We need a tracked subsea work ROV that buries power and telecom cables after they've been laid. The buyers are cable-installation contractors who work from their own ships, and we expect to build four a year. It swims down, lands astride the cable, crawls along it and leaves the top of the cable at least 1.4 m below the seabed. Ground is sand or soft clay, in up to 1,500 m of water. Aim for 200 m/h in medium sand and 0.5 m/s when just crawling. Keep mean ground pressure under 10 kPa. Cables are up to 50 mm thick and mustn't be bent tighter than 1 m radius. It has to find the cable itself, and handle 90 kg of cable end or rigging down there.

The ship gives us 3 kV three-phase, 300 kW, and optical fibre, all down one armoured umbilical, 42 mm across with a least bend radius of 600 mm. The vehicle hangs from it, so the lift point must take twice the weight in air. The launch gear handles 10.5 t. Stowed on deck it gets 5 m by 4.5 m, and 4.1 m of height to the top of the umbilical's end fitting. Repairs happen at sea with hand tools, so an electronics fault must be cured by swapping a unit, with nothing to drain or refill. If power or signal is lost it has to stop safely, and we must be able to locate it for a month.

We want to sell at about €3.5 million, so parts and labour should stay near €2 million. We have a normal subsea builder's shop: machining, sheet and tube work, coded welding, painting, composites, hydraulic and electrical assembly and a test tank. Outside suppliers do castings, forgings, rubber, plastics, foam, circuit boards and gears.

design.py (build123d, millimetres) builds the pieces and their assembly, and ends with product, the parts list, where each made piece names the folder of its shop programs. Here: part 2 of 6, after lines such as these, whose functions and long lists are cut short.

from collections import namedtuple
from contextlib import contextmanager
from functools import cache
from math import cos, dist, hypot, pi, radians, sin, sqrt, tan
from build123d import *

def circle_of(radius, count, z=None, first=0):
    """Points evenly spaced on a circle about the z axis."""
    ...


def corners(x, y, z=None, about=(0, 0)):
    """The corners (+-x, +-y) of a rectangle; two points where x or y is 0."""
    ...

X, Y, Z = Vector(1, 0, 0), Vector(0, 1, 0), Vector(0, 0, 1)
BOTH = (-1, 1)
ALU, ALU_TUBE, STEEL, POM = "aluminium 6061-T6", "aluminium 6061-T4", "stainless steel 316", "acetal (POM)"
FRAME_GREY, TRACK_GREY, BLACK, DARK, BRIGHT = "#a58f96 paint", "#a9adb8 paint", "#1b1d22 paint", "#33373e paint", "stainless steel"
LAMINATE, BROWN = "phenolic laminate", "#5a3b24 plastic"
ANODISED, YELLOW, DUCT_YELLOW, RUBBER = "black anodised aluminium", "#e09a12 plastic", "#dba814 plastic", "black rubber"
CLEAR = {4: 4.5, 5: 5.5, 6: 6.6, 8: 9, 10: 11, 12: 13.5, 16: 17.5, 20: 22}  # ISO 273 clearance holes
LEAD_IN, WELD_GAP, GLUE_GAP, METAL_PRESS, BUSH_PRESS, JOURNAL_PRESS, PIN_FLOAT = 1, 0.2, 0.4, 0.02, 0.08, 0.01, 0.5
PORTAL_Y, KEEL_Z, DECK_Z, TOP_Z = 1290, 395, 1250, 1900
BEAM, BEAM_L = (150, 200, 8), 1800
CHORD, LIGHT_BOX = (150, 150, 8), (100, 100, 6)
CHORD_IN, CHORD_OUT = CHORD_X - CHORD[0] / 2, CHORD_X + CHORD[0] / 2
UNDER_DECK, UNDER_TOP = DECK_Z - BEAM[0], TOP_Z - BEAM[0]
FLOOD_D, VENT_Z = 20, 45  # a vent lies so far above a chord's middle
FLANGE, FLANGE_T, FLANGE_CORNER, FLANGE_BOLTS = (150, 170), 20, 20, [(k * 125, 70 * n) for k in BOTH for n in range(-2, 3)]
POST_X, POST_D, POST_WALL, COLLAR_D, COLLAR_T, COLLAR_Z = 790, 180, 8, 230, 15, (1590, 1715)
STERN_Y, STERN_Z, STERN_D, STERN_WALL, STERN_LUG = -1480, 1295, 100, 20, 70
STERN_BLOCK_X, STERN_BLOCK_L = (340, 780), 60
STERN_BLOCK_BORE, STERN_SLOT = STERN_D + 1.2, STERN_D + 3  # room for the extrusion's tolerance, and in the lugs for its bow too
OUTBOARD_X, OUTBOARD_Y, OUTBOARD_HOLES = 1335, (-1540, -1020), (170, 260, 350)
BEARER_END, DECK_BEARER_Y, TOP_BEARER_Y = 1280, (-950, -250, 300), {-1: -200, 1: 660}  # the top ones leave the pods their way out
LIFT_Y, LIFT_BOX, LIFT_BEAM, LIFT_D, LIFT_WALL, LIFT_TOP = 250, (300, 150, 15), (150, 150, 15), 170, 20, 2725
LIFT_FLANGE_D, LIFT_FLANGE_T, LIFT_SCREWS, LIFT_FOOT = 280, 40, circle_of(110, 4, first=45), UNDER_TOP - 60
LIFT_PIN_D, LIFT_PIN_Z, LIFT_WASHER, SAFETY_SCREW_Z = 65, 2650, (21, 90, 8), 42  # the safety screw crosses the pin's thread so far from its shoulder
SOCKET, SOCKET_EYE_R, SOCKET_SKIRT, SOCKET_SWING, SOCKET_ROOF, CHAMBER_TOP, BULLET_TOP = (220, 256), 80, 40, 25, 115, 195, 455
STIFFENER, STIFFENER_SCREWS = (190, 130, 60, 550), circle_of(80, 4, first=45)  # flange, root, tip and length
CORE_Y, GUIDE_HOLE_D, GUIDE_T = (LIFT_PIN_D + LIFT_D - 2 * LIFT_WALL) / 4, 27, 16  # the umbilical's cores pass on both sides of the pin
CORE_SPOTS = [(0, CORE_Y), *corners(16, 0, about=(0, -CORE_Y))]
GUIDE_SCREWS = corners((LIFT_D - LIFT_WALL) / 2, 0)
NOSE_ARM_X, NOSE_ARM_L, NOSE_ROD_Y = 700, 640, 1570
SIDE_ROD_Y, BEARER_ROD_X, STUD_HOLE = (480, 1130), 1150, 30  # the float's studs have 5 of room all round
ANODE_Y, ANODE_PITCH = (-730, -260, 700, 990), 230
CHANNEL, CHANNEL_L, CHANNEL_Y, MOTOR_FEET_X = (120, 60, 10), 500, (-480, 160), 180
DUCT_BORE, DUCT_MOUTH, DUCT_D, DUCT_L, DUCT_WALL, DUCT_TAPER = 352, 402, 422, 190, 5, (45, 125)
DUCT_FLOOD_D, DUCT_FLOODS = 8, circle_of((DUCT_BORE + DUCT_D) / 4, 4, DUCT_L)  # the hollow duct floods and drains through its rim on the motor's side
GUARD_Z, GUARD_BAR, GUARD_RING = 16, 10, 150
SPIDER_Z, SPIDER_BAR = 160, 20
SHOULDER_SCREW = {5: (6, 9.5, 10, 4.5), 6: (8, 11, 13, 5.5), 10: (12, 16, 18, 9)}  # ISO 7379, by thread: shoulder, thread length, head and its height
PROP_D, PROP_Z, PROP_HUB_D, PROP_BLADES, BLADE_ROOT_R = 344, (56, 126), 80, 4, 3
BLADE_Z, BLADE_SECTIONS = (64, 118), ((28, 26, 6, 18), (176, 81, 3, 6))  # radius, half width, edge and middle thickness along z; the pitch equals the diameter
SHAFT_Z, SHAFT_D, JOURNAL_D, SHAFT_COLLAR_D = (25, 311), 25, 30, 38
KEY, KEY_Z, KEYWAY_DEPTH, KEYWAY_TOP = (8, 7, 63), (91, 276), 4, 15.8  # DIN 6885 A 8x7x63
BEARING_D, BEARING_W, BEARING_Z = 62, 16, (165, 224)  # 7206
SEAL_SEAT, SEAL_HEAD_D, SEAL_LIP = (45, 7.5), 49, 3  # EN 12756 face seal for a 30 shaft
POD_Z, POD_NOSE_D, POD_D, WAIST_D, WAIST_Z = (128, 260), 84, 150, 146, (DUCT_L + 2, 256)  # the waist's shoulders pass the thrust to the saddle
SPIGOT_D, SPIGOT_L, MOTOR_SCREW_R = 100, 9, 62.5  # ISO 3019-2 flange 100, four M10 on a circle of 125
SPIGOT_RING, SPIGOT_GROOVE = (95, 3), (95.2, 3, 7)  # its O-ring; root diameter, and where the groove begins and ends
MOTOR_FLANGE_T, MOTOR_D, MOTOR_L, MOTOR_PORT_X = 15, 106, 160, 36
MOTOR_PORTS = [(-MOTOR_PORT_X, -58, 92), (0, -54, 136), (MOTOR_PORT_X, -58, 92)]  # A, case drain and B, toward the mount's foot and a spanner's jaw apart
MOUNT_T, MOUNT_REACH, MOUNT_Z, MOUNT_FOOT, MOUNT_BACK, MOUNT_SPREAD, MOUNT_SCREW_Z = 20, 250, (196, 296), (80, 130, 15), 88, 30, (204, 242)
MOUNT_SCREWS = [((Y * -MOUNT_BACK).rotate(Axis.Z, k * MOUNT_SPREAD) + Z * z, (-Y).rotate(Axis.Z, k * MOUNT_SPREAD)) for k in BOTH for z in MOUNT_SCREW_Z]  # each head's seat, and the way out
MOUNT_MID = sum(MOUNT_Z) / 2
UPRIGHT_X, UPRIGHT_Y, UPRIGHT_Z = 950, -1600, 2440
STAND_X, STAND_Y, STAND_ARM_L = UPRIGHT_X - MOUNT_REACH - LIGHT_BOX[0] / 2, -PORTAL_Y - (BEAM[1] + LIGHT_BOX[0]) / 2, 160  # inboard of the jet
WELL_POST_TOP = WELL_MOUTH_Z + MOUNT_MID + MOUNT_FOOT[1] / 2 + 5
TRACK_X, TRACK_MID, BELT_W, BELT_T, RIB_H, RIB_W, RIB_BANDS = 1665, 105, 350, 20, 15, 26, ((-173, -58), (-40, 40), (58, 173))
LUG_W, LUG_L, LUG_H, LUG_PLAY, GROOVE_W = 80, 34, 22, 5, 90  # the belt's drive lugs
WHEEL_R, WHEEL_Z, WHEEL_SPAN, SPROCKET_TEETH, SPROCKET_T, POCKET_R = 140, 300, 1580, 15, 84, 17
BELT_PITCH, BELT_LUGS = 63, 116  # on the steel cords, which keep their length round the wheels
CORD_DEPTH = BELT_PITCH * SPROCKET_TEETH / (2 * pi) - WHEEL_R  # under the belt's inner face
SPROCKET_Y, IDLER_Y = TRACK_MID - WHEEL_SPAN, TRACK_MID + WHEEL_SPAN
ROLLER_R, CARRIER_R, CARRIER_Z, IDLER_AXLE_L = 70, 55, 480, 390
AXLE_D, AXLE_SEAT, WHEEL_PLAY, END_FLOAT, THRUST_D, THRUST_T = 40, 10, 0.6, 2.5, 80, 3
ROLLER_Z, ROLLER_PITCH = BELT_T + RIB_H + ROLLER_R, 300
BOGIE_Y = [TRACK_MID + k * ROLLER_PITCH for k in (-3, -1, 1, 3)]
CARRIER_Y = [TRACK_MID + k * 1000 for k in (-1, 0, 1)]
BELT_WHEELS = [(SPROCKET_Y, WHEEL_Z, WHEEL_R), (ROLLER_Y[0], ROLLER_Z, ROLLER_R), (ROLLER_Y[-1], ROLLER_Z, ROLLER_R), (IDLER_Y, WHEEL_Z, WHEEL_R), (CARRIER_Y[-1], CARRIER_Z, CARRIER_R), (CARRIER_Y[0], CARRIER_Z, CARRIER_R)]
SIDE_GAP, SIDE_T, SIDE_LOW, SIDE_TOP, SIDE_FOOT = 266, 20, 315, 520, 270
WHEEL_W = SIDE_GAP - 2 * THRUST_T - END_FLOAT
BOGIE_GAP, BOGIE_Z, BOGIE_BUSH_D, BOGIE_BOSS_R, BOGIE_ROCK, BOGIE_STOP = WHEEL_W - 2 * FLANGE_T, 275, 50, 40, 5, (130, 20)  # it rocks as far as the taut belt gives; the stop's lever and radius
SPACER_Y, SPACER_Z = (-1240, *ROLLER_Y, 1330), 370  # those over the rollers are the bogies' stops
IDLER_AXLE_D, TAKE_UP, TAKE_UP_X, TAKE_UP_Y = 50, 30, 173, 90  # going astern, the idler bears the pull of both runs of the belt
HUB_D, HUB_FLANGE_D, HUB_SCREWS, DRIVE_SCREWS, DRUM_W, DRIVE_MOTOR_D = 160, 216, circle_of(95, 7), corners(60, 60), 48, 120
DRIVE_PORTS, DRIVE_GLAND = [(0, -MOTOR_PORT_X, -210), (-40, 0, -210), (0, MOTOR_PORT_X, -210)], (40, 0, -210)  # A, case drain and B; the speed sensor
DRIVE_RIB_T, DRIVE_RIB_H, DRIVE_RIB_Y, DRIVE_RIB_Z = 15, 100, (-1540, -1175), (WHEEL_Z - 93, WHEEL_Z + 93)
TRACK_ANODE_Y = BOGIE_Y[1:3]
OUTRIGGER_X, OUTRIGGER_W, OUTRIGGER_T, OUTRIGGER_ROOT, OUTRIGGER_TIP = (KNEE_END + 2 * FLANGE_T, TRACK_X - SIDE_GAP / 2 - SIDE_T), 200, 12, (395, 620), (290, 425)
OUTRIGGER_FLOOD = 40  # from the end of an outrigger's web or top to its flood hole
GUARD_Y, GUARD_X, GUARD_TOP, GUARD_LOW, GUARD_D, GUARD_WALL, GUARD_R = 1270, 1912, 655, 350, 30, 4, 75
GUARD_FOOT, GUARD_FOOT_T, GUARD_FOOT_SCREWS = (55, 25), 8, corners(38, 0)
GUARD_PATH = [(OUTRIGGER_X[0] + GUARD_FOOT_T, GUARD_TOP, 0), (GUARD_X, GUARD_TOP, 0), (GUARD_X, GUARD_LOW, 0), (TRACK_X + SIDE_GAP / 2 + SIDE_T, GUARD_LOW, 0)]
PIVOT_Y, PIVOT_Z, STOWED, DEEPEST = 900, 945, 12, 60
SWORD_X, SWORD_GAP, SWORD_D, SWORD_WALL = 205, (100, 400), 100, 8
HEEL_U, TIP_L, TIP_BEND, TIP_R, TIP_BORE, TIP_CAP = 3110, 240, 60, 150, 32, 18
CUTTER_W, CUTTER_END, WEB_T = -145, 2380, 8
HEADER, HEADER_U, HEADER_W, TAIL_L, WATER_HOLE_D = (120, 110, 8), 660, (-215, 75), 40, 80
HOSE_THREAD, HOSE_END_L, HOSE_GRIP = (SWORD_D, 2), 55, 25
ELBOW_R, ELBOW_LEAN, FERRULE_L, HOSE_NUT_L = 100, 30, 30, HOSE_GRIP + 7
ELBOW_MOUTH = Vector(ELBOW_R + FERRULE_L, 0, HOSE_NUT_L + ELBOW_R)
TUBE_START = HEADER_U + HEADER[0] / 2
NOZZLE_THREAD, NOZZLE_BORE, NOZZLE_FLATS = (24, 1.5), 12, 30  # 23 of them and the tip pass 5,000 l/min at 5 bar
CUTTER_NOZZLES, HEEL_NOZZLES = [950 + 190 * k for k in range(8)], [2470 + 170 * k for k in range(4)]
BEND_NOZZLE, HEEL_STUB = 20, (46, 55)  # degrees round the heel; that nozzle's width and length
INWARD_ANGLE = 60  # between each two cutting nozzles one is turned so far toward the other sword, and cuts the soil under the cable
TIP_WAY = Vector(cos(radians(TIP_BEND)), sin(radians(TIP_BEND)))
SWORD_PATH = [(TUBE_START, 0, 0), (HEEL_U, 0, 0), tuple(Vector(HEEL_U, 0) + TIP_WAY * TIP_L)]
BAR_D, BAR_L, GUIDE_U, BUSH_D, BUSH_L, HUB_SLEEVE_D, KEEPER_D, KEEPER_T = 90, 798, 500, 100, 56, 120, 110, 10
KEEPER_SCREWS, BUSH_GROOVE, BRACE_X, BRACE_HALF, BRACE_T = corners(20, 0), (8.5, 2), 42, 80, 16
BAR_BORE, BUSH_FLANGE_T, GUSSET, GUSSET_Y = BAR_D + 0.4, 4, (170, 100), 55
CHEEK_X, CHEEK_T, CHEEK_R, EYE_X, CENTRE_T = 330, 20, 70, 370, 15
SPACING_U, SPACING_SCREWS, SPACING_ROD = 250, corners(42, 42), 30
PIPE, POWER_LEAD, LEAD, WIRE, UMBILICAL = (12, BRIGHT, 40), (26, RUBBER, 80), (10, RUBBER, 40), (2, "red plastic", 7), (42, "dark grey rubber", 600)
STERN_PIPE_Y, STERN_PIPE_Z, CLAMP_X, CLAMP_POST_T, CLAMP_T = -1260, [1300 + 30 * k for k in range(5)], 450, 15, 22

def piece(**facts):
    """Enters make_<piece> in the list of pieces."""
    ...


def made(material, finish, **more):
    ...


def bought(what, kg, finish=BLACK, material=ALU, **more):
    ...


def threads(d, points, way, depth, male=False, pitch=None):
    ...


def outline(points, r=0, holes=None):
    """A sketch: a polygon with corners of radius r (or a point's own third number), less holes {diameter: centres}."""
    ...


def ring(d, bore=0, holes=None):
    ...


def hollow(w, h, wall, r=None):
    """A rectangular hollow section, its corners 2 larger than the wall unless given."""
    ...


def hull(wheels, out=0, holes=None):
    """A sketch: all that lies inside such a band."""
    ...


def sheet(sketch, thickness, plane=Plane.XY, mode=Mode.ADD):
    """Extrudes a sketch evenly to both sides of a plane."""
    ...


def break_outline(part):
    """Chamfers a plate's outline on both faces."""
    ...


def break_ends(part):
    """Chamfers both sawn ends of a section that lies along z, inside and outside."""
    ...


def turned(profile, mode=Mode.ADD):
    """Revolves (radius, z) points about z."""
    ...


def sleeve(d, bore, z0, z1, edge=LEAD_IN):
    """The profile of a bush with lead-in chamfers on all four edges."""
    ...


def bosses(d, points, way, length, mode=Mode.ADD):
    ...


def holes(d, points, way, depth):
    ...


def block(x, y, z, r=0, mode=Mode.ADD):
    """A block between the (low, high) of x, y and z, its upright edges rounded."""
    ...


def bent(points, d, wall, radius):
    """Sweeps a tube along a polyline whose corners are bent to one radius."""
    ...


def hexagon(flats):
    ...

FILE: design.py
@made(ALU, FRAME_GREY)
def make_bearer():
    with BuildPart() as part:
        extrude(hollow(*LIGHT_BOX), BEARER_END - CHORD_OUT)
        break_ends(part)
    return part.part


@made(ALU, FRAME_GREY)
def make_top_bearer():
    with BuildPart() as part:
        extrude(hollow(*LIGHT_BOX), BEARER_ROD_X + LIGHT_BOX[0] / 2 - CHORD_OUT)
        holes(STUD_HOLE, [(0, LIGHT_BOX[1] / 2, BEARER_ROD_X - CHORD_OUT)], -Y, LIGHT_BOX[1])
        break_ends(part)
    return part.part


@made(ALU, FRAME_GREY)
def make_nose_arm():
    with BuildPart() as part:
        extrude(hollow(*LIGHT_BOX), NOSE_ARM_L)
        holes(STUD_HOLE, [(0, LIGHT_BOX[1] / 2, NOSE_ROD_Y - PORTAL_Y - BEAM[1] / 2)], -Y, LIGHT_BOX[1])
        break_ends(part)
    return part.part


@made(ALU, FRAME_GREY)
def make_motor_channel():
    w, h, wall = CHANNEL
    with BuildPart() as part:
        sheet(outline([(-w / 2, 0), (w / 2, 0), (w / 2, h), (w / 2 - wall, h), (w / 2 - wall, wall), (wall - w / 2, wall), (wall - w / 2, h), (-w / 2, h)]), CHANNEL_L)
        holes(CLEAR[16], [(0, 0, k * MOTOR_FEET_X) for k in BOTH], Y, wall)
        break_ends(part)
    return part.part


@made(ALU, FRAME_GREY)
def make_stern_tube():
    with BuildPart() as part:
        sheet(ring(STERN_D, STERN_D - 2 * STERN_WALL), 2 * OUTBOARD_X - LIGHT_BOX[0])
        holes(FLOOD_D, [(STERN_D / 2, 0, 0)], -X, 2 * STERN_WALL)
    return part.part


@made(ALU, FRAME_GREY)
def make_stern_lug():
    """Its slot opens aft, so that the tube is laid in with the blocks already on it."""
    face = -PORTAL_Y - BEAM[1] / 2 - STERN_Y
    with BuildPart() as part:
        with BuildSketch(Plane.XY.offset(-COLLAR_T / 2)):
            add(outline([(face, UNDER_DECK + 15 - STERN_Z, 0), (face, STERN_LUG), (-STERN_LUG, STERN_LUG, 6), (-STERN_LUG, -STERN_LUG, 6)], 25))
            SlotCenterPoint((-STERN_LUG, 0), (0, 0), STERN_SLOT, mode=Mode.SUBTRACT)
        extrude(amount=COLLAR_T)
    return part.part


@made(ALU, FRAME_GREY)
def make_stern_block():
    with BuildPart() as part:
        extrude(outline(corners(STERN_LUG, STERN_LUG), 6, {STERN_BLOCK_BORE: [(0, 0)]}), STERN_BLOCK_L, dir=Z)
    return part.part


def clamp_screws():
    return [(0, z) for z in (STERN_PIPE_Z[0] - 25, STERN_PIPE_Z[-1] + 25)]


@made(ALU, FRAME_GREY)
def make_clamp_post():
    with BuildPart() as part:
        sheet(outline([(-20, DECK_Z, 0), (20, DECK_Z, 0), (20, STERN_PIPE_Z[-1] + 40), (-20, STERN_PIPE_Z[-1] + 40)], 6, {6: clamp_screws()}), CLAMP_POST_T)
    return part.part


@made(POM, "white plastic")
def make_pipe_clamp():
    """A comb that holds the stern pipes against its post, which lies at x = 0."""
    with BuildPart() as part:
        with BuildSketch(Plane.XY.offset(-10)):
            add(outline([(0, STERN_PIPE_Z[0] - 35), (CLAMP_T, STERN_PIPE_Z[0] - 35, 3), (CLAMP_T, STERN_PIPE_Z[-1] + 35, 3), (0, STERN_PIPE_Z[-1] + 35)]))
            with Locations(*[(0, z) for z in STERN_PIPE_Z]):
                SlotCenterToCenter(PIPE[0], PIPE[0] + 0.2, mode=Mode.SUBTRACT)
        extrude(amount=20)
        holes(CLEAR[6], [(*p, 0) for p in clamp_screws()], X, CLAMP_T)
    return part.part


@made(ALU, FRAME_GREY)
def make_outboard_arm():
    with BuildPart() as part:
        extrude(hollow(*LIGHT_BOX), OUTBOARD_Y[1] - OUTBOARD_Y[0])
        holes(2 * FLOOD_D, [(LIGHT_BOX[0] / 2, 0, z) for z in OUTBOARD_HOLES], -X, LIGHT_BOX[0])
        break_ends(part)
    return part.part


@made(ALU, FRAME_GREY)
def make_lift_box():
    with BuildPart() as part:
        sheet(hollow(*LIFT_BOX), 2 * LIFT_Y - LIFT_BEAM[0])
        holes(LIFT_D + 1, [(0, -LIFT_BOX[1] / 2, 0)], Y, LIFT_BOX[1])
        holes(12, [(x, -LIFT_BOX[1] / 2, y) for x, y in LIFT_SCREWS], Y, LIFT_BOX[2])
        holes(FLOOD_D, [(LIFT_BOX[0] / 2, 0, 0)], -X, LIFT_BOX[0])
    return part.part


@made(STEEL, BRIGHT)
def make_lift_post():
    with BuildPart() as part:
        extrude(ring(LIFT_D, LIFT_D - 2 * LIFT_WALL), LIFT_TOP - LIFT_FOOT)
        holes(LIFT_PIN_D, [(LIFT_D / 2, 0, LIFT_PIN_Z - LIFT_FOOT)], -X, LIFT_D)
        holes(6, [(*p, 0) for p in GUIDE_SCREWS], Z, 14)
    return part.part


@made(POM, "white plastic")
def make_core_guide():
    """It keeps the umbilical's cores off the edge of the lift post."""
    with BuildPart() as part:
        sheet(ring(LIFT_D, 0, {GUIDE_HOLE_D: CORE_SPOTS, CLEAR[8]: GUIDE_SCREWS}), GUIDE_T)
    return part.part


@made(STEEL, BRIGHT)
def make_lift_flange():
    with BuildPart() as part:
        turned(sleeve(LIFT_FLANGE_D, LIFT_D + WELD_GAP, 0, LIFT_FLANGE_T))
        holes(CLEAR[12], [(*p, 0) for p in LIFT_SCREWS], Z, LIFT_FLANGE_T)
    return part.part


def pin_profile(d, grip, thread=32):
    """A headed pin for holes of diameter d. Its M20 nut draws the washer onto the shoulder, and so can't pinch the fork."""
    r, head, shoulder = d / 2 - 0.15, d / 2 + 6, grip + PIN_FLOAT
    tip = shoulder + thread
    return [(0, -8), (head - 1, -8), (head, -7), (head, 0), (r, 0), (r, shoulder - 1), (r - 1, shoulder), (10, shoulder), (10, tip - 2), (8, tip), (0, tip)]


@made(STEEL, BRIGHT)
def make_lift_pin():
    """It bends to 77 MPa under the 180 kN. A screw across its thread keeps the nut on."""
    with BuildPart() as part:
        turned(pin_profile(LIFT_PIN_D, SOCKET[0], SAFETY_SCREW_Z + 10))
        holes(CLEAR[6], [(10, 0, SOCKET[0] + PIN_FLOAT + SAFETY_SCREW_Z)], -X, 20)
    return part.part


@made(STEEL, BRIGHT)
def make_lift_washer():
    bore, d, thickness = LIFT_WASHER
    with BuildPart() as part:
        extrude(ring(d, bore), thickness)
    return part.part


@bought("umbilical termination: potted armour socket with bushed clevis, breakout chamber and latch bullet, 30 t", 78, BRIGHT, STEEL, threads=threads(10, [(*p, BULLET_TOP) for p in STIFFENER_SCREWS], -Z, 22))
def make_umbilical_socket():
    (width, length), swing, throat = SOCKET, radians(SOCKET_SWING), UMBILICAL[0] / 2 + 1
    pocket = (LIFT_D / 2 + SOCKET_SKIRT * sin(swing)) / cos(swing)
    with BuildPart() as part:
        block((-width / 2, width / 2), (-length / 2, length / 2), (-SOCKET_SKIRT, SOCKET_ROOF + 25), 30)
        sheet(ring(2 * SOCKET_EYE_R), width, Plane.YZ)
        turned([(0, SOCKET_ROOF), (width / 2 - 2, SOCKET_ROOF), (width / 2 - 2, CHAMBER_TOP + 40), (55, CHAMBER_TOP + 70), (55, CHAMBER_TOP + 140), (STIFFENER[0] / 2, CHAMBER_TOP + 145), (STIFFENER[0] / 2, BULLET_TOP), (0, BULLET_TOP)])
        block((-LIFT_D / 2 - 0.5, LIFT_D / 2 + 0.5), (-pocket, pocket), (-SOCKET_EYE_R, SOCKET_ROOF), 20, Mode.SUBTRACT)
        turned([(0, 0), (LIFT_D / 2, 0), (LIFT_D / 2, CHAMBER_TOP), (throat, CHAMBER_TOP), (throat, BULLET_TOP), (0, BULLET_TOP)], Mode.SUBTRACT)
        holes(LIFT_PIN_D, [(width / 2, 0, 0)], -X, width)
        holes(10, [(*p, BULLET_TOP) for p in STIFFENER_SCREWS], -Z, 22)
    return part.part


@bought("bend stiffener for a 42 mm umbilical, least bend radius 600, polyurethane cone on a stainless flange", 7, YELLOW, "TPU")
def make_bend_stiffener():
    flange, root, tip, length = STIFFENER
    bore = UMBILICAL[0] / 2 + 1
    with BuildPart() as part:
        turned([(bore, 0), (flange / 2, 0), (flange / 2, 15), (root / 2, 15), (root / 2, 70), (tip / 2, length, 4), (bore, length, 3)])
        holes(CLEAR[10], [(*p, 0) for p in STIFFENER_SCREWS], Z, 15)
    return part.part


@bought("zinc anode 4 kg, bolt-on", 4, "#b9938a paint", "zinc")
def make_anode():
    with BuildPart() as part:
        sheet(outline(corners(ANODE_PITCH / 2 + 15, 20), 10, {CLEAR[8]: corners(ANODE_PITCH / 2, 0)}), 6, Plane.XY.offset(3))
        sheet(outline([(-32, 0, 0), (32, 0, 0), (32, 58), (-32, 58)], 28), ANODE_PITCH - 50, Plane.YZ)
    return part.part


# ---- Thrusters ----
def duct_section(inset=0):
    with BuildSketch(Plane.XZ) as sketch:
        add(outline([(DUCT_BORE / 2, 0, 9), (DUCT_MOUTH / 2, 0, 9), (DUCT_MOUTH / 2, DUCT_TAPER[0], 200), (DUCT_D / 2, DUCT_TAPER[1], 200), (DUCT_D / 2, DUCT_L, 16), (DUCT_BORE / 2, DUCT_L, 16)]))
        if inset:
            offset(amount=-inset)
    return sketch.sketch


@made("HDPE", DUCT_YELLOW)
def make_duct():
    with BuildPart() as part:
        revolve(duct_section(), Axis.Z)
        revolve(duct_section(DUCT_WALL), Axis.Z, mode=Mode.SUBTRACT)
        for way in (X, Y, -X, -Y):
            holes(CLEAR[6], [way * DUCT_D / 2 + Z * GUARD_Z], -way, DUCT_D / 4)
            holes(CLEAR[12], [way * DUCT_D / 2 + Z * SPIDER_Z], -way, DUCT_D / 4)
        holes(DUCT_FLOOD_D, DUCT_FLOODS, -Z, 2 * DUCT_WALL)
    return part.part


def shoulder_screw(d, grip):
    """Its shoulder spans a polymer piece and seats on the metal behind, so that the head can't crush the polymer."""
    shoulder, thread, head, high = SHOULDER_SCREW[d]
    with BuildPart() as part:
        turned([(0, -thread), (d / 2 - 0.5, -thread), (d / 2, 0.5 - thread), (d / 2, 0), (shoulder / 2, 0), (shoulder / 2, grip), (head / 2, grip), (head / 2, grip + high - 1), (head / 2 - 1, grip + high), (0, grip + high)])
        extrude(Plane.XY.offset(grip + high) * hexagon(shoulder / 2), -0.6 * high, mode=Mode.SUBTRACT)
    return part.part


@bought("shoulder screw ISO 7379 6x25, M5", 0.01, BRIGHT, STEEL, threads=threads(5, [(0, 0, 0)], -Z, SHOULDER_SCREW[5][1], True))
def make_guard_screw():
    return shoulder_screw(5, (DUCT_MOUTH - DUCT_BORE) / 2)


@bought("shoulder screw ISO 7379 12x35, M10", 0.056, BRIGHT, STEEL, threads=threads(10, [(0, 0, 0)], -Z, SHOULDER_SCREW[10][1], True))
def make_duct_screw():
    """Four of them pass the duct's share of the thrust from both its walls to the spider."""
    return shoulder_screw(10, (DUCT_D - DUCT_BORE) / 2)


@bought("shoulder screw ISO 7379 8x16, M6", 0.013, BRIGHT, STEEL, threads=threads(6, [(0, 0, 0)], -Z, SHOULDER_SCREW[6][1], True))
def make_guide_screw():
    return shoulder_screw(6, GUIDE_T)


def cross(bar, hub):
    """Four arms that reach the duct's bore, on a round hub."""
    with BuildSketch() as sketch:
        Rectangle(DUCT_D, bar)
        Rectangle(bar, DUCT_D)
        Circle(DUCT_BORE / 2 - 0.05, mode=Mode.INTERSECT)
        add(hub)
    return sketch.sketch


@made(ALU, ANODISED)
def make_duct_guard():
    with BuildPart() as part:
        sheet(cross(GUARD_BAR, ring(GUARD_RING, GUARD_RING - 2 * GUARD_BAR)), GUARD_BAR)
        for way in (X, Y, -X, -Y):
            holes(5, [way * DUCT_BORE / 2], -way, 14)
    return part.part


@made(ALU, ANODISED)
def make_spider():
    with BuildPart() as part:
        sheet(cross(SPIDER_BAR, ring(POD_D)), SPIDER_BAR)
        holes(POD_NOSE_D + 0.5, [(0, 0, -SPIDER_BAR / 2)], Z, SPIDER_BAR)
        holes(10, circle_of(MOTOR_SCREW_R, 4, -SPIDER_BAR / 2), Z, SPIDER_BAR)
        for way in (X, Y, -X, -Y):
            holes(10, [way * DUCT_BORE / 2], -way, 20)
    return part.part


def blade_section(radius, half, edge, middle, base=None):
    """A lens that is alike on both sides, for the same thrust both ways; with base, all that lies between its chord and that level."""
    low, high = BLADE_Z
    with BuildSketch(Plane.YZ.offset(radius)) as sketch:
        with BuildLine():
            if base is None:
                for k in BOTH:
                    ThreePointArc((-half, low + k * edge / 2), (0, (low + high + k * middle) / 2), (half, high + k * edge / 2))
                for y, z in ((-half, low), (half, high)):
                    Line((y, z - edge / 2), (y, z + edge / 2))
            else:
                Polyline((-half, low), (-half, base), (half, base), (half, high), close=True)
        make_face()
    return sketch.sketch


def blades(**how):
    with BuildPart() as one:
        loft([blade_section(*row, **how) for row in BLADE_SECTIONS], ruled=True)
        bosses(PROP_D, [(0, 0, 0)], Z, DUCT_L, Mode.INTERSECT)
    with BuildPart() as part:
        with PolarLocations(0, PROP_BLADES):
            add(one.part)
    return part.part


def propeller_blank():
    """The hub, and the blades whose faces are blended into it."""
    with BuildPart() as part:
        bosses(PROP_HUB_D, [(0, 0, PROP_Z[0])], Z, PROP_Z[1] - PROP_Z[0])
        add(blades())
        roots = [edge for edge in edges().filter_by(GeomType.BSPLINE) if hypot((edge @ 0.5).X, (edge @ 0.5).Y) < PROP_HUB_D / 2 + 0.1]
        fillet([edge for edge in roots if edge.length > BLADE_SECTIONS[0][3]], BLADE_ROOT_R)
    return part.part


@made(STEEL, BRIGHT)
def make_propeller():
    """The key bears 97 MPa at the peak torque, half of what the cast hub may; the nut is drawn to 100 N m."""
    with BuildPart() as part:
        add(propeller_blank())
        holes(SHAFT_D, [(0, 0, PROP_Z[0])], Z, PROP_Z[1] - PROP_Z[0])
        block((0, KEYWAY_TOP), (-KEY[0] / 2, KEY[0] / 2), PROP_Z, mode=Mode.SUBTRACT)
    return part.part


@made(STEEL, BRIGHT)
def make_propeller_shaft():
    (tip, end), seat, journal, collar = SHAFT_Z, SHAFT_D / 2 - 0.02, (JOURNAL_D + JOURNAL_PRESS) / 2, SHAFT_COLLAR_D / 2
    nut, front, rear = PROP_Z[0] + 1, BEARING_Z[0] + BEARING_W, BEARING_Z[1] + BEARING_W
    with BuildPart() as part:
        turned([(0, tip), (8, tip), (10, tip + 2), (10, nut), (seat - 1, nut), (seat, nut + 1), (seat, PROP_Z[1]), (journal - 0.5, PROP_Z[1]), (journal, PROP_Z[1] + 1.5),
                (journal, front), (collar, front), (collar, BEARING_Z[1]), (journal, BEARING_Z[1]), (journal, rear - 0.5), (journal - 0.5, rear), (seat, rear), (seat, end - 1), (seat - 1, end), (0, end)])
        with BuildSketch(Plane.YZ.offset(SHAFT_D / 2 - KEYWAY_DEPTH)):
            with Locations(*[(0, z) for z in KEY_Z]):
                SlotOverall(KEY[2], KEY[0], rotation=90)
        extrude(amount=KEY[1], mode=Mode.SUBTRACT)
    return part.part


@bought("parallel key DIN 6885 A 8x7x63", 0.027, BRIGHT, STEEL)
def make_key():
    with BuildPart() as part:
        with BuildSketch(Plane.YZ):
            SlotOverall(KEY[2], KEY[0], rotation=90)
        extrude(amount=KEY[1])
    return part.part


@made(ALU, ANODISED)
def make_thruster_pod():
    """The seal's seat goes in from the oil's side, so that the case pressure holds it on the lip in the nose."""
    (nose, end), shoulder, bore, spigot = POD_Z, SPIDER_Z + SPIDER_BAR / 2, (BEARING_D - METAL_PRESS) / 2, POD_Z[1] - SPIGOT_L - 0.5
    r, lip, seat, chamber = POD_D / 2, JOURNAL_D / 2 + 2, SEAL_SEAT[0] / 2, POD_Z[0] + SEAL_LIP + SEAL_SEAT[1] - 1
    with BuildPart() as part:
        turned([(lip, nose), (POD_NOSE_D / 2 - 3, nose), (POD_NOSE_D / 2, nose + 3), (POD_NOSE_D / 2, shoulder), (r - 2, shoulder), (r, shoulder + 2), (r, WAIST_Z[0]), (WAIST_D / 2, WAIST_Z[0]), (WAIST_D / 2, WAIST_Z[1]),
                (r, WAIST_Z[1]), (r, end - 0.5), (r - 0.5, end), (SPIGOT_D / 2 + 0.7, end), (SPIGOT_D / 2, end - 2), (SPIGOT_D / 2, spigot), (bore + 1, spigot), (bore, spigot - 1),
                (bore, BEARING_Z[0]), (bore - 4, BEARING_Z[0]), (bore - 4, chamber), (seat + 0.7, chamber), (seat, chamber - 2), (seat, nose + SEAL_LIP), (lip, nose + SEAL_LIP)])
        holes(CLEAR[10], circle_of(MOTOR_SCREW_R, 4, end), -Z, end - shoulder)
        for head, out in MOUNT_SCREWS:
            holes(10, [head], -out, 37)
    return part.part


@bought("angular contact ball bearing 7206, 30x62x16", 0.07, BRIGHT, "bearing steel 100Cr6")
def make_bearing_inner_ring():
    with BuildPart() as part:
        extrude(ring(JOURNAL_D + 11, JOURNAL_D), BEARING_W)
    return part.part


@bought("angular contact ball bearing 7206, 30x62x16", 0.13, BRIGHT, "bearing steel 100Cr6")
def make_bearing_outer_ring():
    with BuildPart() as part:
        extrude(ring(BEARING_D, JOURNAL_D + 11.2), BEARING_W)
    return part.part


@made(STEEL, BRIGHT)
def make_bearing_spacer():
    """The motor's spigot presses it on the rear bearing; it is faced at assembly to take the play out of the pair."""
    with BuildPart() as part:
        turned(sleeve(BEARING_D - 0.1, BEARING_D - 10, BEARING_Z[1] + BEARING_W, POD_Z[1] - SPIGOT_L, 0.5))
    return part.part


def o_ring(bore, cord):
    with BuildPart() as part:
        Torus((bore + cord) / 2, cord / 2)
    return part.part


@piece(bought="ORING 95x3", material="rubber NBR", finish=RUBBER)
def make_spigot_seal():
    return o_ring(*SPIGOT_RING)


FACE_SEAL = "mechanical face seal EN 12756 for a 30 shaft, silicon carbide on silicon carbide, FKM bellows and seat cup, 12 bar"


@bought(FACE_SEAL, 0.02, RUBBER, "rubber FKM")
def make_seal_seat():
    with BuildPart() as part:
        turned(sleeve(SEAL_SEAT[0], JOURNAL_D + 2, 0, SEAL_SEAT[1], 0.5))
    return part.part


@bought(FACE_SEAL, 0.07, BRIGHT, STEEL)
def make_shaft_seal():
    """Its bellows grip the shaft and turn with it, so that nothing rubs there; the front bearing's inner ring backs its spring."""
    r, bore, length = SEAL_HEAD_D / 2, JOURNAL_D / 2, BEARING_Z[0] - POD_Z[0] - SEAL_LIP - SEAL_SEAT[1]
    with BuildPart() as part:
        turned([(bore + 1.5, 0), (bore + 5, 0), (bore + 5, 3), (r, 3), (r, length - 3), (bore + 5, length - 3), (bore + 5, length), (bore, length), (bore, length - 10), (bore + 1.5, length - 12)])
    return part.part


THRUSTER_MOTOR = "axial-piston hydraulic motor 55 cm3, 250 bar, side ports, keyed hollow shaft, ISO 3019-2 flange 100; its case oil fills the bearing pod"


@bought(THRUSTER_MOTOR, 11, "#232a45 paint", "ductile iron")
def make_thruster_motor():
    pilot, r, (root, near, far) = SPIGOT_D / 2 - 0.03, MOTOR_D / 2, SPIGOT_GROOVE
    with BuildPart() as part:
        turned([(22.1, -SPIGOT_L), (pilot - 0.5, -SPIGOT_L), (pilot, 0.5 - SPIGOT_L), (pilot, -far), (root / 2, -far), (root / 2, -near), (pilot, -near), (pilot, 0), (POD_D / 2 - 2, 0), (POD_D / 2 - 2, MOTOR_FLANGE_T), (r - 6, MOTOR_FLANGE_T), (r, 45),
                (r, MOTOR_L - 45), (r - 3, MOTOR_L - 45), (r - 3, MOTOR_L - 41), (r, MOTOR_L - 41), (r, MOTOR_L, 10), (0, MOTOR_L), (0, 60), (22.1, 60)])
        holes(CLEAR[10], circle_of(MOTOR_SCREW_R, 4, 0), Z, MOTOR_FLANGE_T)
        for d, p in zip((30, 20, 30), MOTOR_PORTS):
            bosses(d, [p], Y, -p[1])
        holes(52.2, [(0, 0, 60)], Z, 40)
    return part.part


@bought(THRUSTER_MOTOR, 1.1, BRIGHT, "alloy steel 42CrMo4")
def make_thruster_motor_shaft():
    mouth, floor = BEARING_Z[1] + BEARING_W + 4 - POD_Z[1], SHAFT_Z[1] + 3 - POD_Z[1]
    with BuildPart() as part:
        turned([(SHAFT_D / 2 + 1, mouth), (22, mouth), (22, 60.1), (26, 60.1), (26, 99.9), (0, 99.9), (0, floor), (SHAFT_D / 2, floor), (SHAFT_D / 2, mouth + 1)])
        block((0, KEYWAY_TOP), (-KEY[0] / 2, KEY[0] / 2), (mouth, floor), mode=Mode.SUBTRACT)
    return part.part


@made(ALU, FRAME_GREY)
def make_mount_saddle():
    """It lies in the pod's waist, with a flat for the fin between those for the screws."""
    edge = Y * -MOUNT_BACK / cos(radians(MOUNT_SPREAD / 2))
    back = [tuple(edge.rotate(Axis.Z, k * MOUNT_SPREAD / 2))[:2] for k in (-3, -1, 1, 3)]
    with BuildPart() as part:
        with BuildSketch(Plane.XY.offset(WAIST_Z[0] + 0.1)):
            add(outline([(0, 0), *back]))
            Circle(WAIST_D / 2, mode=Mode.SUBTRACT)
        extrude(amount=WAIST_Z[1] - WAIST_Z[0] - 0.2, dir=Z)
        for head, out in MOUNT_SCREWS:
            holes(CLEAR[10], [head], -out, MOUNT_BACK / 2)
    return part.part


@made(ALU, FRAME_GREY)
def make_thruster_mount():
    """The fin: x runs along the thruster."""
    (fore, aft), foot = MOUNT_Z, MOUNT_FOOT[2] - MOUNT_REACH
    with BuildPart() as part:
        sheet(outline([(fore, foot), (aft, foot), (WAIST_Z[1] - 6, -MOUNT_BACK), (fore, -MOUNT_BACK)]), MOUNT_T)
    return part.part


@made(ALU, FRAME_GREY)
def make_mount_foot():
    """It leads the fin's load into the side walls of the hollow section under it."""
    with BuildPart() as part:
        sheet(outline(corners(MOUNT_FOOT[0] / 2, MOUNT_FOOT[1] / 2), 8), MOUNT_FOOT[2])
    return part.part


@made(ALU, FRAME_GREY)
def make_well_post():
    with BuildPart() as part:
        extrude(hollow(*LIGHT_BOX), WELL_POST_TOP - TOP_Z)
        holes(FLOOD_D, [(LIGHT_BOX[0] / 2, 0, FLOOD_D)], -X, LIGHT_BOX[2])
    return part.part


@made(ALU, FRAME_GREY)
def make_lateral_strut():
    with BuildPart() as part:
        extrude(hollow(*LIGHT_BOX), UNDER_TOP - DECK_Z)
        holes(FLOOD_D, [(LIGHT_BOX[0] / 2, 0, 2 * FLOOD_D)], -X, LIGHT_BOX[2])
    return part.part


@made(ALU, FRAME_GREY)
def make_stand_arm():
    with BuildPart() as part:
        extrude(hollow(*LIGHT_BOX), STAND_ARM_L)
        break_ends(part)
    return part.part


@made(ALU, FRAME_GREY)
def make_stand_post():
    with BuildPart() as part:
        extrude(hollow(*LIGHT_BOX), UPRIGHT_Z - MOUNT_MID + LIGHT_BOX[1] / 2 + 10 - UNDER_TOP)
        break_ends(part)
    return part.part

# ---- Tracks ----
def belt_stations():
    """Places on the belt's inner face at even steps along its cords, x along it and y inward; the first lies astern of the sprocket."""
    path = hull(BELT_WHEELS, CORD_DEPTH).wire()
    first = path.param_at_point((SPROCKET_Y - WHEEL_R - CORD_DEPTH, WHEEL_Z))
    sense = 1 if path.tangent_at(first).Y < 0 else -1
    return [at(path.position_at(t), Z, path.tangent_at(t) * sense) * Pos(0, CORD_DEPTH) for t in ((first + k / BELT_LUGS) % 1 for k in range(BELT_LUGS))]


@bought("rubber track belt 350 x 63 x 116, steel-corded, with drive lugs 80 wide and master link", 138, "#1d1e24 rubber", "rubber NR")
def make_track_belt():
    with BuildPart() as part:
        sheet(hull(BELT_WHEELS, BELT_T) - hull(BELT_WHEELS), BELT_W)
        with BuildPart(mode=Mode.PRIVATE) as pitch:
            for low, high in RIB_BANDS:
                sheet(outline([(-RIB_W / 2, 3 - BELT_T), (3 - RIB_W / 2, -BELT_T - RIB_H), (RIB_W / 2 - 3, -BELT_T - RIB_H), (RIB_W / 2, 3 - BELT_T)]), high - low, Plane.XY.offset((low + high) / 2))
            sheet(outline([(-LUG_L / 2, -3), (LUG_L / 2, -3), (LUG_L / 4, LUG_H), (-LUG_L / 4, LUG_H)]), LUG_W)
    ribs = [place * solid for place in belt_stations() for solid in pitch.solids()]
    return part.part.fuse(*[split(rib, Plane.ZX) if rib.bounding_box().min.Y < -0.01 else rib for rib in ribs])  # the ground flattens their corners


def side_plate(stern, bow):
    """The outline that both side plates share, closed by its own stern end; bow leads from the last bogie's lug to the idler."""
    lugs = [(y + dy, z) for y in BOGIE_Y for dy, z in ((-90, SIDE_LOW), (-45, BOGIE_Z - BOGIE_BOSS_R), (45, BOGIE_Z - BOGIE_BOSS_R), (90, SIDE_LOW))]
    nose = [(IDLER_Y - 120, WHEEL_Z - 80), (IDLER_Y + 110, WHEEL_Z - 80, 40), (IDLER_Y + 110, WHEEL_Z + 90, 60), (CARRIER_Y[-1], SIDE_TOP), (CARRIER_Y[0], SIDE_TOP)]
    with BuildSketch() as sketch:
        add(outline(lugs[:-1] + bow + nose + stern, 15, {AXLE_D: [(y, BOGIE_Z) for y in BOGIE_Y] + [(y, CARRIER_Z) for y in CARRIER_Y]}))
        with Locations((IDLER_Y, WHEEL_Z)):
            SlotCenterToCenter(2 * TAKE_UP, IDLER_AXLE_D + 0.5, mode=Mode.SUBTRACT)
    return sketch.sketch


@made(ALU, TRACK_GREY)
def make_outer_track_plate():
    with BuildPart() as part:
        sheet(side_plate([(SPROCKET_Y + WHEEL_R + 15, 440), (SPROCKET_Y + WHEEL_R + 15, SIDE_LOW)], [(BOGIE_Y[-1] + 90, SIDE_LOW), (IDLER_Y - 220, SIDE_LOW)]), SIDE_T)
        break_outline(part)
    return part.part


@made(ALU, TRACK_GREY)
def make_inner_track_plate():
    """It reaches below both outriggers."""
    r = WHEEL_R - 20
    stern = [(SPROCKET_Y - r, WHEEL_Z + r - 15, 100), (SPROCKET_Y - r, WHEEL_Z - r, 100), (DRIVE_RIB_Y[1] + 20, WHEEL_Z - r, 40), (-1060, SIDE_LOW)]
    with BuildPart() as part:
        sheet(side_plate(stern, [(BOGIE_Y[-1] + 70, SIDE_FOOT), (IDLER_Y - 170, SIDE_FOOT)]), SIDE_T)
        break_outline(part)
        holes(DRIVE_MOTOR_D + 1, [(SPROCKET_Y, WHEEL_Z, SIDE_T / 2)], -Z, SIDE_T)
        holes(CLEAR[16], [(SPROCKET_Y + y, WHEEL_Z + z, SIDE_T / 2) for y, z in DRIVE_SCREWS], -Z, SIDE_T)
        holes(8, [p for y in TRACK_ANODE_Y for p in corners(ANODE_PITCH / 2, 0, SIDE_T / 2, (y, SPACER_Z))], -Z, SIDE_T)
    return part.part


@made(ALU, TRACK_GREY)
def make_drive_rib():
    """x runs along the track, and y inboard from the inner plate."""
    aft, fore = DRIVE_RIB_Y
    with BuildPart() as part:
        sheet(outline([(aft, 0, 0), (fore, 0, 0), (fore, DRIVE_RIB_H), (-PORTAL_Y - OUTRIGGER_W / 2 - 30, DRIVE_RIB_H), (aft, 30)], 8), DRIVE_RIB_T)
        break_outline(part)
    return part.part


@made(ALU, TRACK_GREY)
def make_track_spacer():
    with BuildPart() as part:
        sheet(hollow(*LIGHT_BOX), SIDE_GAP)
        holes(FLOOD_D, [(0, LIGHT_BOX[0] / 2, 0)], -Y, LIGHT_BOX[0])
    return part.part


@made(ALU, TRACK_GREY)
def make_take_up_lug():
    with BuildPart() as part:
        sheet(outline(corners(TAKE_UP_X - SIDE_GAP / 2 - SIDE_T, 35), 0, {CLEAR[16]: [(0, 0)]}), FLANGE_T)
    return part.part


def cheek_outline(chin=()):
    (root, tip), (r0, r1), (t0, t1) = OUTRIGGER_X, OUTRIGGER_ROOT, OUTRIGGER_TIP
    return outline([(root, r0), *(chin or [(tip, t0)]), (tip, t1), (root, r1)])


@made(ALU, FRAME_GREY)
def make_outrigger_cheek():
    with BuildPart() as part:
        sheet(cheek_outline(), OUTRIGGER_T)
        break_outline(part)
    return part.part


@made(ALU, FRAME_GREY)
def make_stern_cheek():
    """It stands on the lower drive rib, and the upper one passes through it."""
    tip, low, way = OUTRIGGER_X[1], DRIVE_RIB_Z[0] + DRIVE_RIB_T / 2, outrigger_way(0)
    neck = DRIVE_RIB_H + 50
    with BuildPart() as part:
        sheet(cheek_outline([(tip - neck, OUTRIGGER_TIP[0] - neck * way.Z / way.X, 30), (tip - DRIVE_RIB_H + 10, low), (tip, low)]), OUTRIGGER_T)
        sheet(outline(corners(DRIVE_RIB_H + WELD_GAP, (DRIVE_RIB_T + WELD_GAP) / 2, about=(tip, DRIVE_RIB_Z[1]))), OUTRIGGER_T, mode=Mode.SUBTRACT)
        break_outline(part)
    return part.part


def outrigger_way(level):
    """From the flange to the track plate, along the cheeks' lower (0) or upper (1) edge."""
    return Vector(OUTRIGGER_X[1] - OUTRIGGER_X[0], 0, OUTRIGGER_TIP[level] - OUTRIGGER_ROOT[level])


def outrigger_plate(level):
    """It spans the slope and touches flange and track plate with an edge, which leaves a groove for each weld.
    The box floods and drains through the low end of its web, and vents through the high end of its top."""
    way = outrigger_way(level)
    half = (way.length - OUTRIGGER_T * abs(way.Z) / way.X) / 2
    with BuildPart() as part:
        sheet(outline(corners(half, OUTRIGGER_W / 2 - OUTRIGGER_T), 0, {FLOOD_D: [(BOTH[level] * (OUTRIGGER_FLOOD - half), 0)]}), OUTRIGGER_T)
    return part.part


@made(ALU, FRAME_GREY)
def make_outrigger_web():
    return outrigger_plate(0)


@made(ALU, FRAME_GREY)
def make_outrigger_top():
    return outrigger_plate(1)


@made(ALU_TUBE, TRACK_GREY)
def make_track_guard():
    with BuildPart() as part:
        bent(GUARD_PATH, GUARD_D, GUARD_WALL, GUARD_R)
    return part.part


@made(ALU, TRACK_GREY)
def make_guard_foot():
    with BuildPart() as part:
        sheet(outline(corners(*GUARD_FOOT), 10, {CLEAR[10]: GUARD_FOOT_SCREWS}), GUARD_FOOT_T)
    return part.part


@made(ALU, ANODISED)
def make_bogie_plate():
    """It rocks on its pin until a shoulder meets the track spacer above it."""
    half, (lever, r), rock = ROLLER_PITCH / 2, BOGIE_STOP, radians(BOGIE_ROCK)
    stop_z = BOGIE_Z + (SPACER_Z - LIGHT_BOX[0] / 2 - BOGIE_Z - r - lever * sin(rock)) / cos(rock)
    axles = corners(half, 0, about=(0, ROLLER_Z))
    rounds = [*[(*p, 35) for p in axles], (lever, stop_z, r), (0, BOGIE_Z, BOGIE_BOSS_R), (-lever, stop_z, r)]
    with BuildPart() as part:
        sheet(hull(rounds, holes={BOGIE_BUSH_D: [(0, BOGIE_Z)], CLEAR[12]: axles, 90: [(0, 155)]}), FLANGE_T)
        holes(AXLE_D + 0.1, [(*p, -FLANGE_T / 2) for p in axles], Z, AXLE_SEAT)
    return part.part


def flanged_bush(d, bore, length, flange_d, flange_t):
    """The flange stands on z = 0, and the bush reaches down from it."""
    R, r = (d + BUSH_PRESS) / 2, bore / 2
    with BuildPart() as part:
        turned([(r + LEAD_IN, -length), (R - LEAD_IN, -length), (R, LEAD_IN - length), (R, 0), (flange_d / 2, 0), (flange_d / 2, flange_t), (r + LEAD_IN, flange_t), (r, flange_t - LEAD_IN), (r, LEAD_IN - length)])
    return part.part


@made(LAMINATE, BROWN)
def make_bogie_bush():
    return flanged_bush(BOGIE_BUSH_D, AXLE_D + 0.1, FLANGE_T, THRUST_D - 10, THRUST_T)


def wheel(radius, width, axle=AXLE_D):
    """A polymer wheel, grooved for the belt's lugs."""
    half, bore = width / 2, (axle + WHEEL_PLAY) / 2
    side = [(radius - LUG_H - 3, GROOVE_W / 2), (radius, GROOVE_W / 2), (radius, half - 4), (radius - 4, half), (bore + LEAD_IN, half), (bore, half - LEAD_IN)]
    with BuildPart() as part:
        turned(side + [(r, -z) for r, z in side[::-1]])
    return part.part


@made(POM, "black plastic")
def make_road_roller():
    return wheel(ROLLER_R, BOGIE_GAP - END_FLOAT)


@made(POM, "black plastic")
def make_carrier_roller():
    return wheel(CARRIER_R, WHEEL_W)


@made(POM, "black plastic")
def make_idler():
    return wheel(WHEEL_R, WHEEL_W, IDLER_AXLE_D)


@made(STEEL, BRIGHT)
def make_thrust_washer():
    with BuildPart() as part:
        sheet(ring(THRUST_D, AXLE_D + WHEEL_PLAY), THRUST_T)
    return part.part


@made(STEEL, BRIGHT)
def make_thrust_plate():
    """The idler's thrust washer, slotted for the take-up."""
    with BuildPart() as part:
        with BuildSketch(Plane.XY.offset(-THRUST_T / 2)):
            SlotCenterToCenter(2 * TAKE_UP, THRUST_D)
            SlotCenterToCenter(2 * TAKE_UP, IDLER_AXLE_D + WHEEL_PLAY, mode=Mode.SUBTRACT)
        extrude(amount=THRUST_T)
    return part.part


def bar_profile(d, length, edge):
    """A plain bar with a lead-in at each end."""
    end = [(d / 2, length / 2 - 2 * edge), (d / 2 - edge, length / 2), (0, length / 2)]
    return end + [(r, -z) for r, z in end[::-1]]


@made(STEEL, BRIGHT)
def make_road_axle():
    """Its ends stand in the bogie plates' seats, whose floors the screws draw against them."""
    tip = BOGIE_GAP / 2 + AXLE_SEAT
    with BuildPart() as part:
        turned(bar_profile(AXLE_D, 2 * tip, LEAD_IN))
        for k in BOTH:
            holes(12, [(0, 0, k * tip)], Z * -k, 30)
    return part.part


@made(STEEL, BRIGHT)
def make_track_pin():
    """The pivot of a bogie, or the axle of a carrier roller."""
    with BuildPart() as part:
        turned(pin_profile(AXLE_D, SIDE_GAP + 2 * SIDE_T))
    return part.part


@made(STEEL, BRIGHT)
def make_idler_axle():
    with BuildPart() as part:
        turned(bar_profile(IDLER_AXLE_D, IDLER_AXLE_L, LEAD_IN))
        holes(16, [(IDLER_AXLE_D / 2, 0, k * TAKE_UP_X) for k in BOTH], -X, IDLER_AXLE_D)
    return part.part


def sprocket_rim():
    """Each pocket has the slope of a lug's flanks, the play that a lug needs to swing in and out, and a round floor."""
    slope, half = LUG_L / 4 / (LUG_H + 3), LUG_L / 4 + LUG_PLAY
    floor = WHEEL_R - LUG_H + (POCKET_R * hypot(1, slope) - half) / slope
    with BuildSketch() as sketch:
        Circle(WHEEL_R - 2)
        with PolarLocations(0, SPROCKET_TEETH):
            add(hull([(floor, 0, POCKET_R), (floor + 60, 0, POCKET_R + 60 * slope / hypot(1, slope))]), mode=Mode.SUBTRACT)
    return sketch.sketch


@made(STEEL, BRIGHT)
def make_sprocket():
    """It is wider than the lugs, so that no edge bites the rubber."""
    with BuildPart() as part:
        turned(sleeve(2 * WHEEL_R, HUB_D + 0.2, -SPROCKET_T / 2, SPROCKET_T / 2))
        sheet(sprocket_rim(), SPROCKET_T, mode=Mode.INTERSECT)
        holes(CLEAR[12], [(*p, -SPROCKET_T / 2) for p in HUB_SCREWS], Z, SPROCKET_T)
    return part.part


@made(ALU, "grey anodised aluminium")
def make_sprocket_drum():
    bore, neck, step_z = HUB_D / 2 + 0.1, HUB_FLANGE_D / 2, (GROOVE_W - SPROCKET_T) / 2
    with BuildPart() as part:
        turned([(bore + 1, 0), (neck, 0), (neck, step_z), (WHEEL_R, step_z), (WHEEL_R, DRUM_W - 4), (WHEEL_R - 4, DRUM_W), (bore + 1, DRUM_W), (bore, DRUM_W - 1), (bore, 1)])
        holes(CLEAR[12], [(*p, 0) for p in HUB_SCREWS], Z, DRUM_W)
    return part.part


FINAL_DRIVE = "track final drive: hydraulic motor 28 cm3, planetary gearbox 30:1, spring-applied brake, taper roller bearings, face seals, speed sensor"
HUB_FACE = SIDE_GAP / 2 - SPROCKET_T / 2 - DRUM_W  # from the inner side plate to the face that carries the sprocket


@bought(FINAL_DRIVE, 32, BLACK, "ductile iron", threads=threads(16, [(*p, 0) for p in DRIVE_SCREWS], Z, 22))
def make_final_drive():
    with BuildPart() as part:
        turned([(0, -190), (DRIVE_MOTOR_D / 2, -190, 12), (DRIVE_MOTOR_D / 2, 0), (HUB_FLANGE_D / 2, 0), (HUB_FLANGE_D / 2, 22), (50, 22), (50, 150), (58, 150), (58, 190), (0, 190)])
        holes(16, [(*p, 0) for p in DRIVE_SCREWS], Z, 22)
        for d, p in zip((30, 20, 30, 16), (*DRIVE_PORTS, DRIVE_GLAND)):
            bosses(d, [p], Z, 20)
    return part.part


@bought(FINAL_DRIVE, 24, BLACK, "ductile iron", threads=threads(12, [(*p, HUB_FACE) for p in HUB_SCREWS], -Z, 20))
def make_final_drive_hub():
    with BuildPart() as part:
        turned([(50.1, HUB_FACE - 20), (HUB_FLANGE_D / 2, HUB_FACE - 20), (HUB_FLANGE_D / 2, HUB_FACE), (HUB_D / 2, HUB_FACE), (HUB_D / 2, 232), (HUB_D / 2 - 12, 244), (0, 244), (0, 190.1), (58.1, 190.1), (58.1, 149.9), (50.1, 149.9)])
        holes(12, [(*p, HUB_FACE) for p in HUB_SCREWS], -Z, 20)
    return part.part


# ---- Jet tool ----
def swung(u, w, angle):
    """Where a point of the tool lies, as (y, z), when the swords hang at that angle."""
    a = radians(angle)
    return (PIVOT_Y - u * cos(a) - w * sin(a), PIVOT_Z - u * sin(a) + w * cos(a))


def rotated(x, y, angle):
    return Vector(x, y).rotate(Axis.Z, angle)


def nozzles(stations, w, s):
    """A tube's nozzles as (seat, way out): the cutting ones, and the inward ones between them; z points inward on the starboard sword (s = 1)."""
    inward = (-Y).rotate(Axis.X, -s * INWARD_ANGLE)
    aims = [(u, -Y) for u in stations] + [((a + b) / 2, inward) for a, b in zip(stations, stations[1:])]
    return [(Vector(u, w) + way * SWORD_D / 2, way) for u, way in aims]


BEND_WAY = rotated(0, -1, BEND_NOZZLE)
BEND_SEAT = Vector(HEEL_U - TIP_R * tan(radians(TIP_BEND / 2)), TIP_R) + BEND_WAY * (TIP_R + SWORD_D / 2)
SWORD_NOZZLES = {s: nozzles(HEEL_NOZZLES, 0, s) + [(BEND_SEAT, BEND_WAY)] for s in BOTH}
CUTTER_SEATS = {s: nozzles(CUTTER_NOZZLES, CUTTER_W, s) for s in BOTH}


def nozzle_threads(seats):
    return [t for seat, way in seats for t in threads(NOZZLE_THREAD[0], [seat], -way, SWORD_WALL + 2, pitch=NOZZLE_THREAD[1])]


def nozzle_holes(seats):
    for seat, way in seats:
        holes(NOZZLE_THREAD[0], [seat + way], -way, 2 * SWORD_WALL)


@made(STEEL, DARK, threads=nozzle_threads(SWORD_NOZZLES[1]))
def make_sword_tube():
    with BuildPart() as part:
        bent(SWORD_PATH, SWORD_D, SWORD_WALL, TIP_R)
        nozzle_holes(SWORD_NOZZLES[1])
    return part.part


@made(STEEL, DARK, threads=nozzle_threads(SWORD_NOZZLES[-1]))
def make_port_sword_tube():
    return mirror(make_sword_tube(), Plane.XY)


@made(STEEL, DARK, threads=nozzle_threads(CUTTER_SEATS[1]))
def make_cutter_tube():
    with BuildPart() as part:
        extrude(Plane((TUBE_START, CUTTER_W, 0), z_dir=X) * ring(SWORD_D, SWORD_D - 2 * SWORD_WALL), CUTTER_END - TUBE_START)
        nozzle_holes(CUTTER_SEATS[1])
    return part.part


@made(STEEL, DARK, threads=nozzle_threads(CUTTER_SEATS[-1]))
def make_port_cutter_tube():
    return mirror(make_cutter_tube(), Plane.XY)


@made(STEEL, DARK)
def make_cutter_cap():
    with BuildPart() as part:
        sheet(ring(SWORD_D), WEB_T)
    return part.part


@made(STEEL, DARK)
def make_sword_web():
    with BuildPart() as part:
        sheet(outline([(TUBE_START + 30, -SWORD_D / 2), (CUTTER_END + 45, -SWORD_D / 2), (CUTTER_END, CUTTER_W + SWORD_D / 2), (TUBE_START + 30, CUTTER_W + SWORD_D / 2)]), WEB_T)
    return part.part


@made(STEEL, BLACK)
def make_tip_gusset():
    r, tangent = SWORD_D / 2, TIP_R * tan(radians(TIP_BEND / 2))
    inside = Vector(HEEL_U, 0) + Z.cross(TIP_WAY) * r
    with BuildPart() as part:
        sheet(outline([(HEEL_U - tangent - 90, r), (HEEL_U - tangent, r), tuple(inside + TIP_WAY * tangent)[:2], tuple(inside + TIP_WAY * (TIP_L - 25))[:2], (HEEL_U - tangent - 90, r + 45)]), WEB_T)
    return part.part


@made(STEEL, "#e6e8ee paint")
def make_backwash_nozzle():
    r, spigot = SWORD_D / 2, SWORD_D / 2 - SWORD_WALL - 0.2
    with BuildPart() as part:
        turned([(spigot - 6, -15), (spigot - 1, -15), (spigot, -14), (spigot, 0), (r, 0), (r, TIP_CAP - 6), (r - 6, TIP_CAP), (TIP_BORE / 2, TIP_CAP), (TIP_BORE / 2, 5)])
    return part.part


def nozzle(flats, head, length):
    """A hexagon on a threaded shank; the snout, if it is longer than the hexagon, is round."""
    r, snout = NOZZLE_THREAD[0] / 2, flats / 2 - 1
    with BuildPart() as part:
        extrude(hexagon(flats), head)
        turned([(0, 0), (r - 1.2, 0), (r - 1.2, -3), (r, -3), (r, -13), (r - 1, -14), (0, -14)])
        if length > head:
            turned([(0, head), (snout, head), (snout, length - 3), (snout - 3, length), (0, length)])
        holes(NOZZLE_BORE, [(0, 0, length)], -Z, length + 14)
    return part.part


NOZZLE_SHANK = threads(NOZZLE_THREAD[0], [(0, 0, -3)], -Z, 11, True, NOZZLE_THREAD[1])


@made(STEEL, BRIGHT, threads=NOZZLE_SHANK)
def make_jet_nozzle():
    return nozzle(NOZZLE_FLATS, 10, 10)


@made(STEEL, BRIGHT, threads=NOZZLE_SHANK)
def make_heel_nozzle():
    return nozzle(HEEL_STUB[0], 15, HEEL_STUB[1])


@made(STEEL, DARK)
def make_header():
    with BuildPart() as part:
        extrude(Plane.XY.offset(HEADER_W[0]) * hollow(*HEADER), HEADER_W[1] - HEADER_W[0])
        holes(WATER_HOLE_D, [(HEADER[0] / 2, 0, w) for w in (0, CUTTER_W)], -X, HEADER[2] + 1)
        holes(WATER_HOLE_D, [(0, HEADER[1] / 2, CUTTER_W)], -Y, HEADER[2] + 1)
    return part.part


@made(STEEL, DARK)
def make_port_header():
    return mirror(make_header(), Plane.XZ)


@made(STEEL, DARK)
def make_header_floor():
    """The same plate closes the header's top."""
    with BuildPart() as part:
        sheet(outline(corners(HEADER[0] / 2, HEADER[1] / 2), HEADER[2] + 2), WEB_T)
    return part.part


def hose_thread(mouth, way, male):
    return threads(HOSE_THREAD[0], [mouth], way, HOSE_GRIP + 5 * male, male, HOSE_THREAD[1])


@made(STEEL, DARK, threads=hose_thread((0, 0, TAIL_L), -Z, True))
def make_hose_tail():
    with BuildPart() as part:
        turned(sleeve(SWORD_D, SWORD_D - 2 * SWORD_WALL, 0, TAIL_L))
    return part.part


@bought("hose end DN80, crimped, with swivel nut M100x2 and gasket, 16 bar", 1.1, BRIGHT, STEEL, threads=hose_thread((0, 0, 0), Z, False))
def make_hose_end():
    r = SWORD_D / 2
    with BuildPart() as part:
        turned([(r, 0), (r + 10, 0), (r + 10, HOSE_GRIP + 5), (r + 5, HOSE_NUT_L), (r + 5, HOSE_END_L), (r - SWORD_WALL, HOSE_END_L), (r - SWORD_WALL, HOSE_GRIP), (r, HOSE_GRIP)])
    return part.part


@bought("hose end DN80 with 90 degree elbow, crimped, with swivel nut M100x2 and gasket, 16 bar", 4, BRIGHT, STEEL, threads=hose_thread((0, 0, 0), Z, False))
def make_hose_elbow():
    r, bore = SWORD_D / 2, SWORD_D - 2 * SWORD_WALL
    with BuildPart() as part:
        turned([(r, 0), (r + 10, 0), (r + 10, HOSE_GRIP + 5), (r + 5, HOSE_NUT_L), (bore / 2, HOSE_NUT_L), (bore / 2, HOSE_GRIP), (r, HOSE_GRIP)])
        revolve(Plane.XY.offset(HOSE_NUT_L) * ring(SWORD_D, bore), Axis((ELBOW_R, 0, HOSE_NUT_L), Y), 90)
        extrude(Plane(ELBOW_MOUTH, x_dir=-Z, z_dir=X) * ring(SWORD_D + 10, bore), FERRULE_L, dir=-X)
    return part.part


@made(STEEL, DARK)
def make_sword_brace():
    """One on each side of the root plate ties the header to both sleeves, which so share a side load on the sword."""
    face = HEADER_U - HEADER[0] / 2
    points = [(-BRACE_HALF, -BRACE_HALF), (face, -BRACE_HALF, 0), (face, BRACE_HALF, 0), (-BRACE_HALF, BRACE_HALF)]
    with BuildPart() as part:
        sheet(outline(points, BRACE_HALF - 5, {HUB_SLEEVE_D + WELD_GAP: [(0, 0), (GUIDE_U, 0)], SPACING_ROD + 14: [(SPACING_U, 0)]}), BRACE_T)
    return part.part


@made(STEEL, DARK)
def make_sword_root():
    face = HEADER_U - HEADER[0] / 2
    with BuildPart() as part:
        points = [(-85, -85, 80), (GUIDE_U - 140, -85), (face, HEADER_W[0] + 25, 0), (face, HEADER_W[1] - 5, 0), (GUIDE_U + 40, 85), (-85, 85, 80)]
        sheet(outline(points, 40, {HUB_SLEEVE_D + WELD_GAP: [(0, 0), (GUIDE_U, 0)], CLEAR[16]: [(SPACING_U, 0)]}), CHEEK_T)
    return part.part


@made(STEEL, DARK)
def make_sword_sleeve():
    """A sword's two are bored on their centres in one set-up, after all welding."""
    with BuildPart() as part:
        turned(sleeve(HUB_SLEEVE_D, BUSH_D, -BUSH_L, BUSH_L))
        holes(8, [(0, HUB_SLEEVE_D / 2, k * BUSH_L / 2) for k in BOTH], -Y, HUB_SLEEVE_D / 4)
    return part.part


@made(STEEL, DARK)
def make_depressor_hub():
    """It is bored after welding."""
    with BuildPart() as part:
        turned(sleeve(HUB_SLEEVE_D, BUSH_D, -BUSH_L / 2, BUSH_L / 2))
        holes(8, [(0, HUB_SLEEVE_D / 2, 0)], -Y, HUB_SLEEVE_D / 4)
    return part.part


@made(ALU, FRAME_GREY)
def make_hanger_boss():
    """The pair is bored in line after welding."""
    with BuildPart() as part:
        turned(sleeve(HUB_SLEEVE_D + 10, BUSH_D, -BUSH_L / 2, BUSH_L / 2 - BUSH_FLANGE_T))
    return part.part


@made(LAMINATE, BROWN)
def make_hanger_bush():
    """Its flange takes the carriage's side thrust."""
    return flanged_bush(BUSH_D, BAR_BORE, BUSH_L - BUSH_FLANGE_T, HUB_SLEEVE_D, BUSH_FLANGE_T)
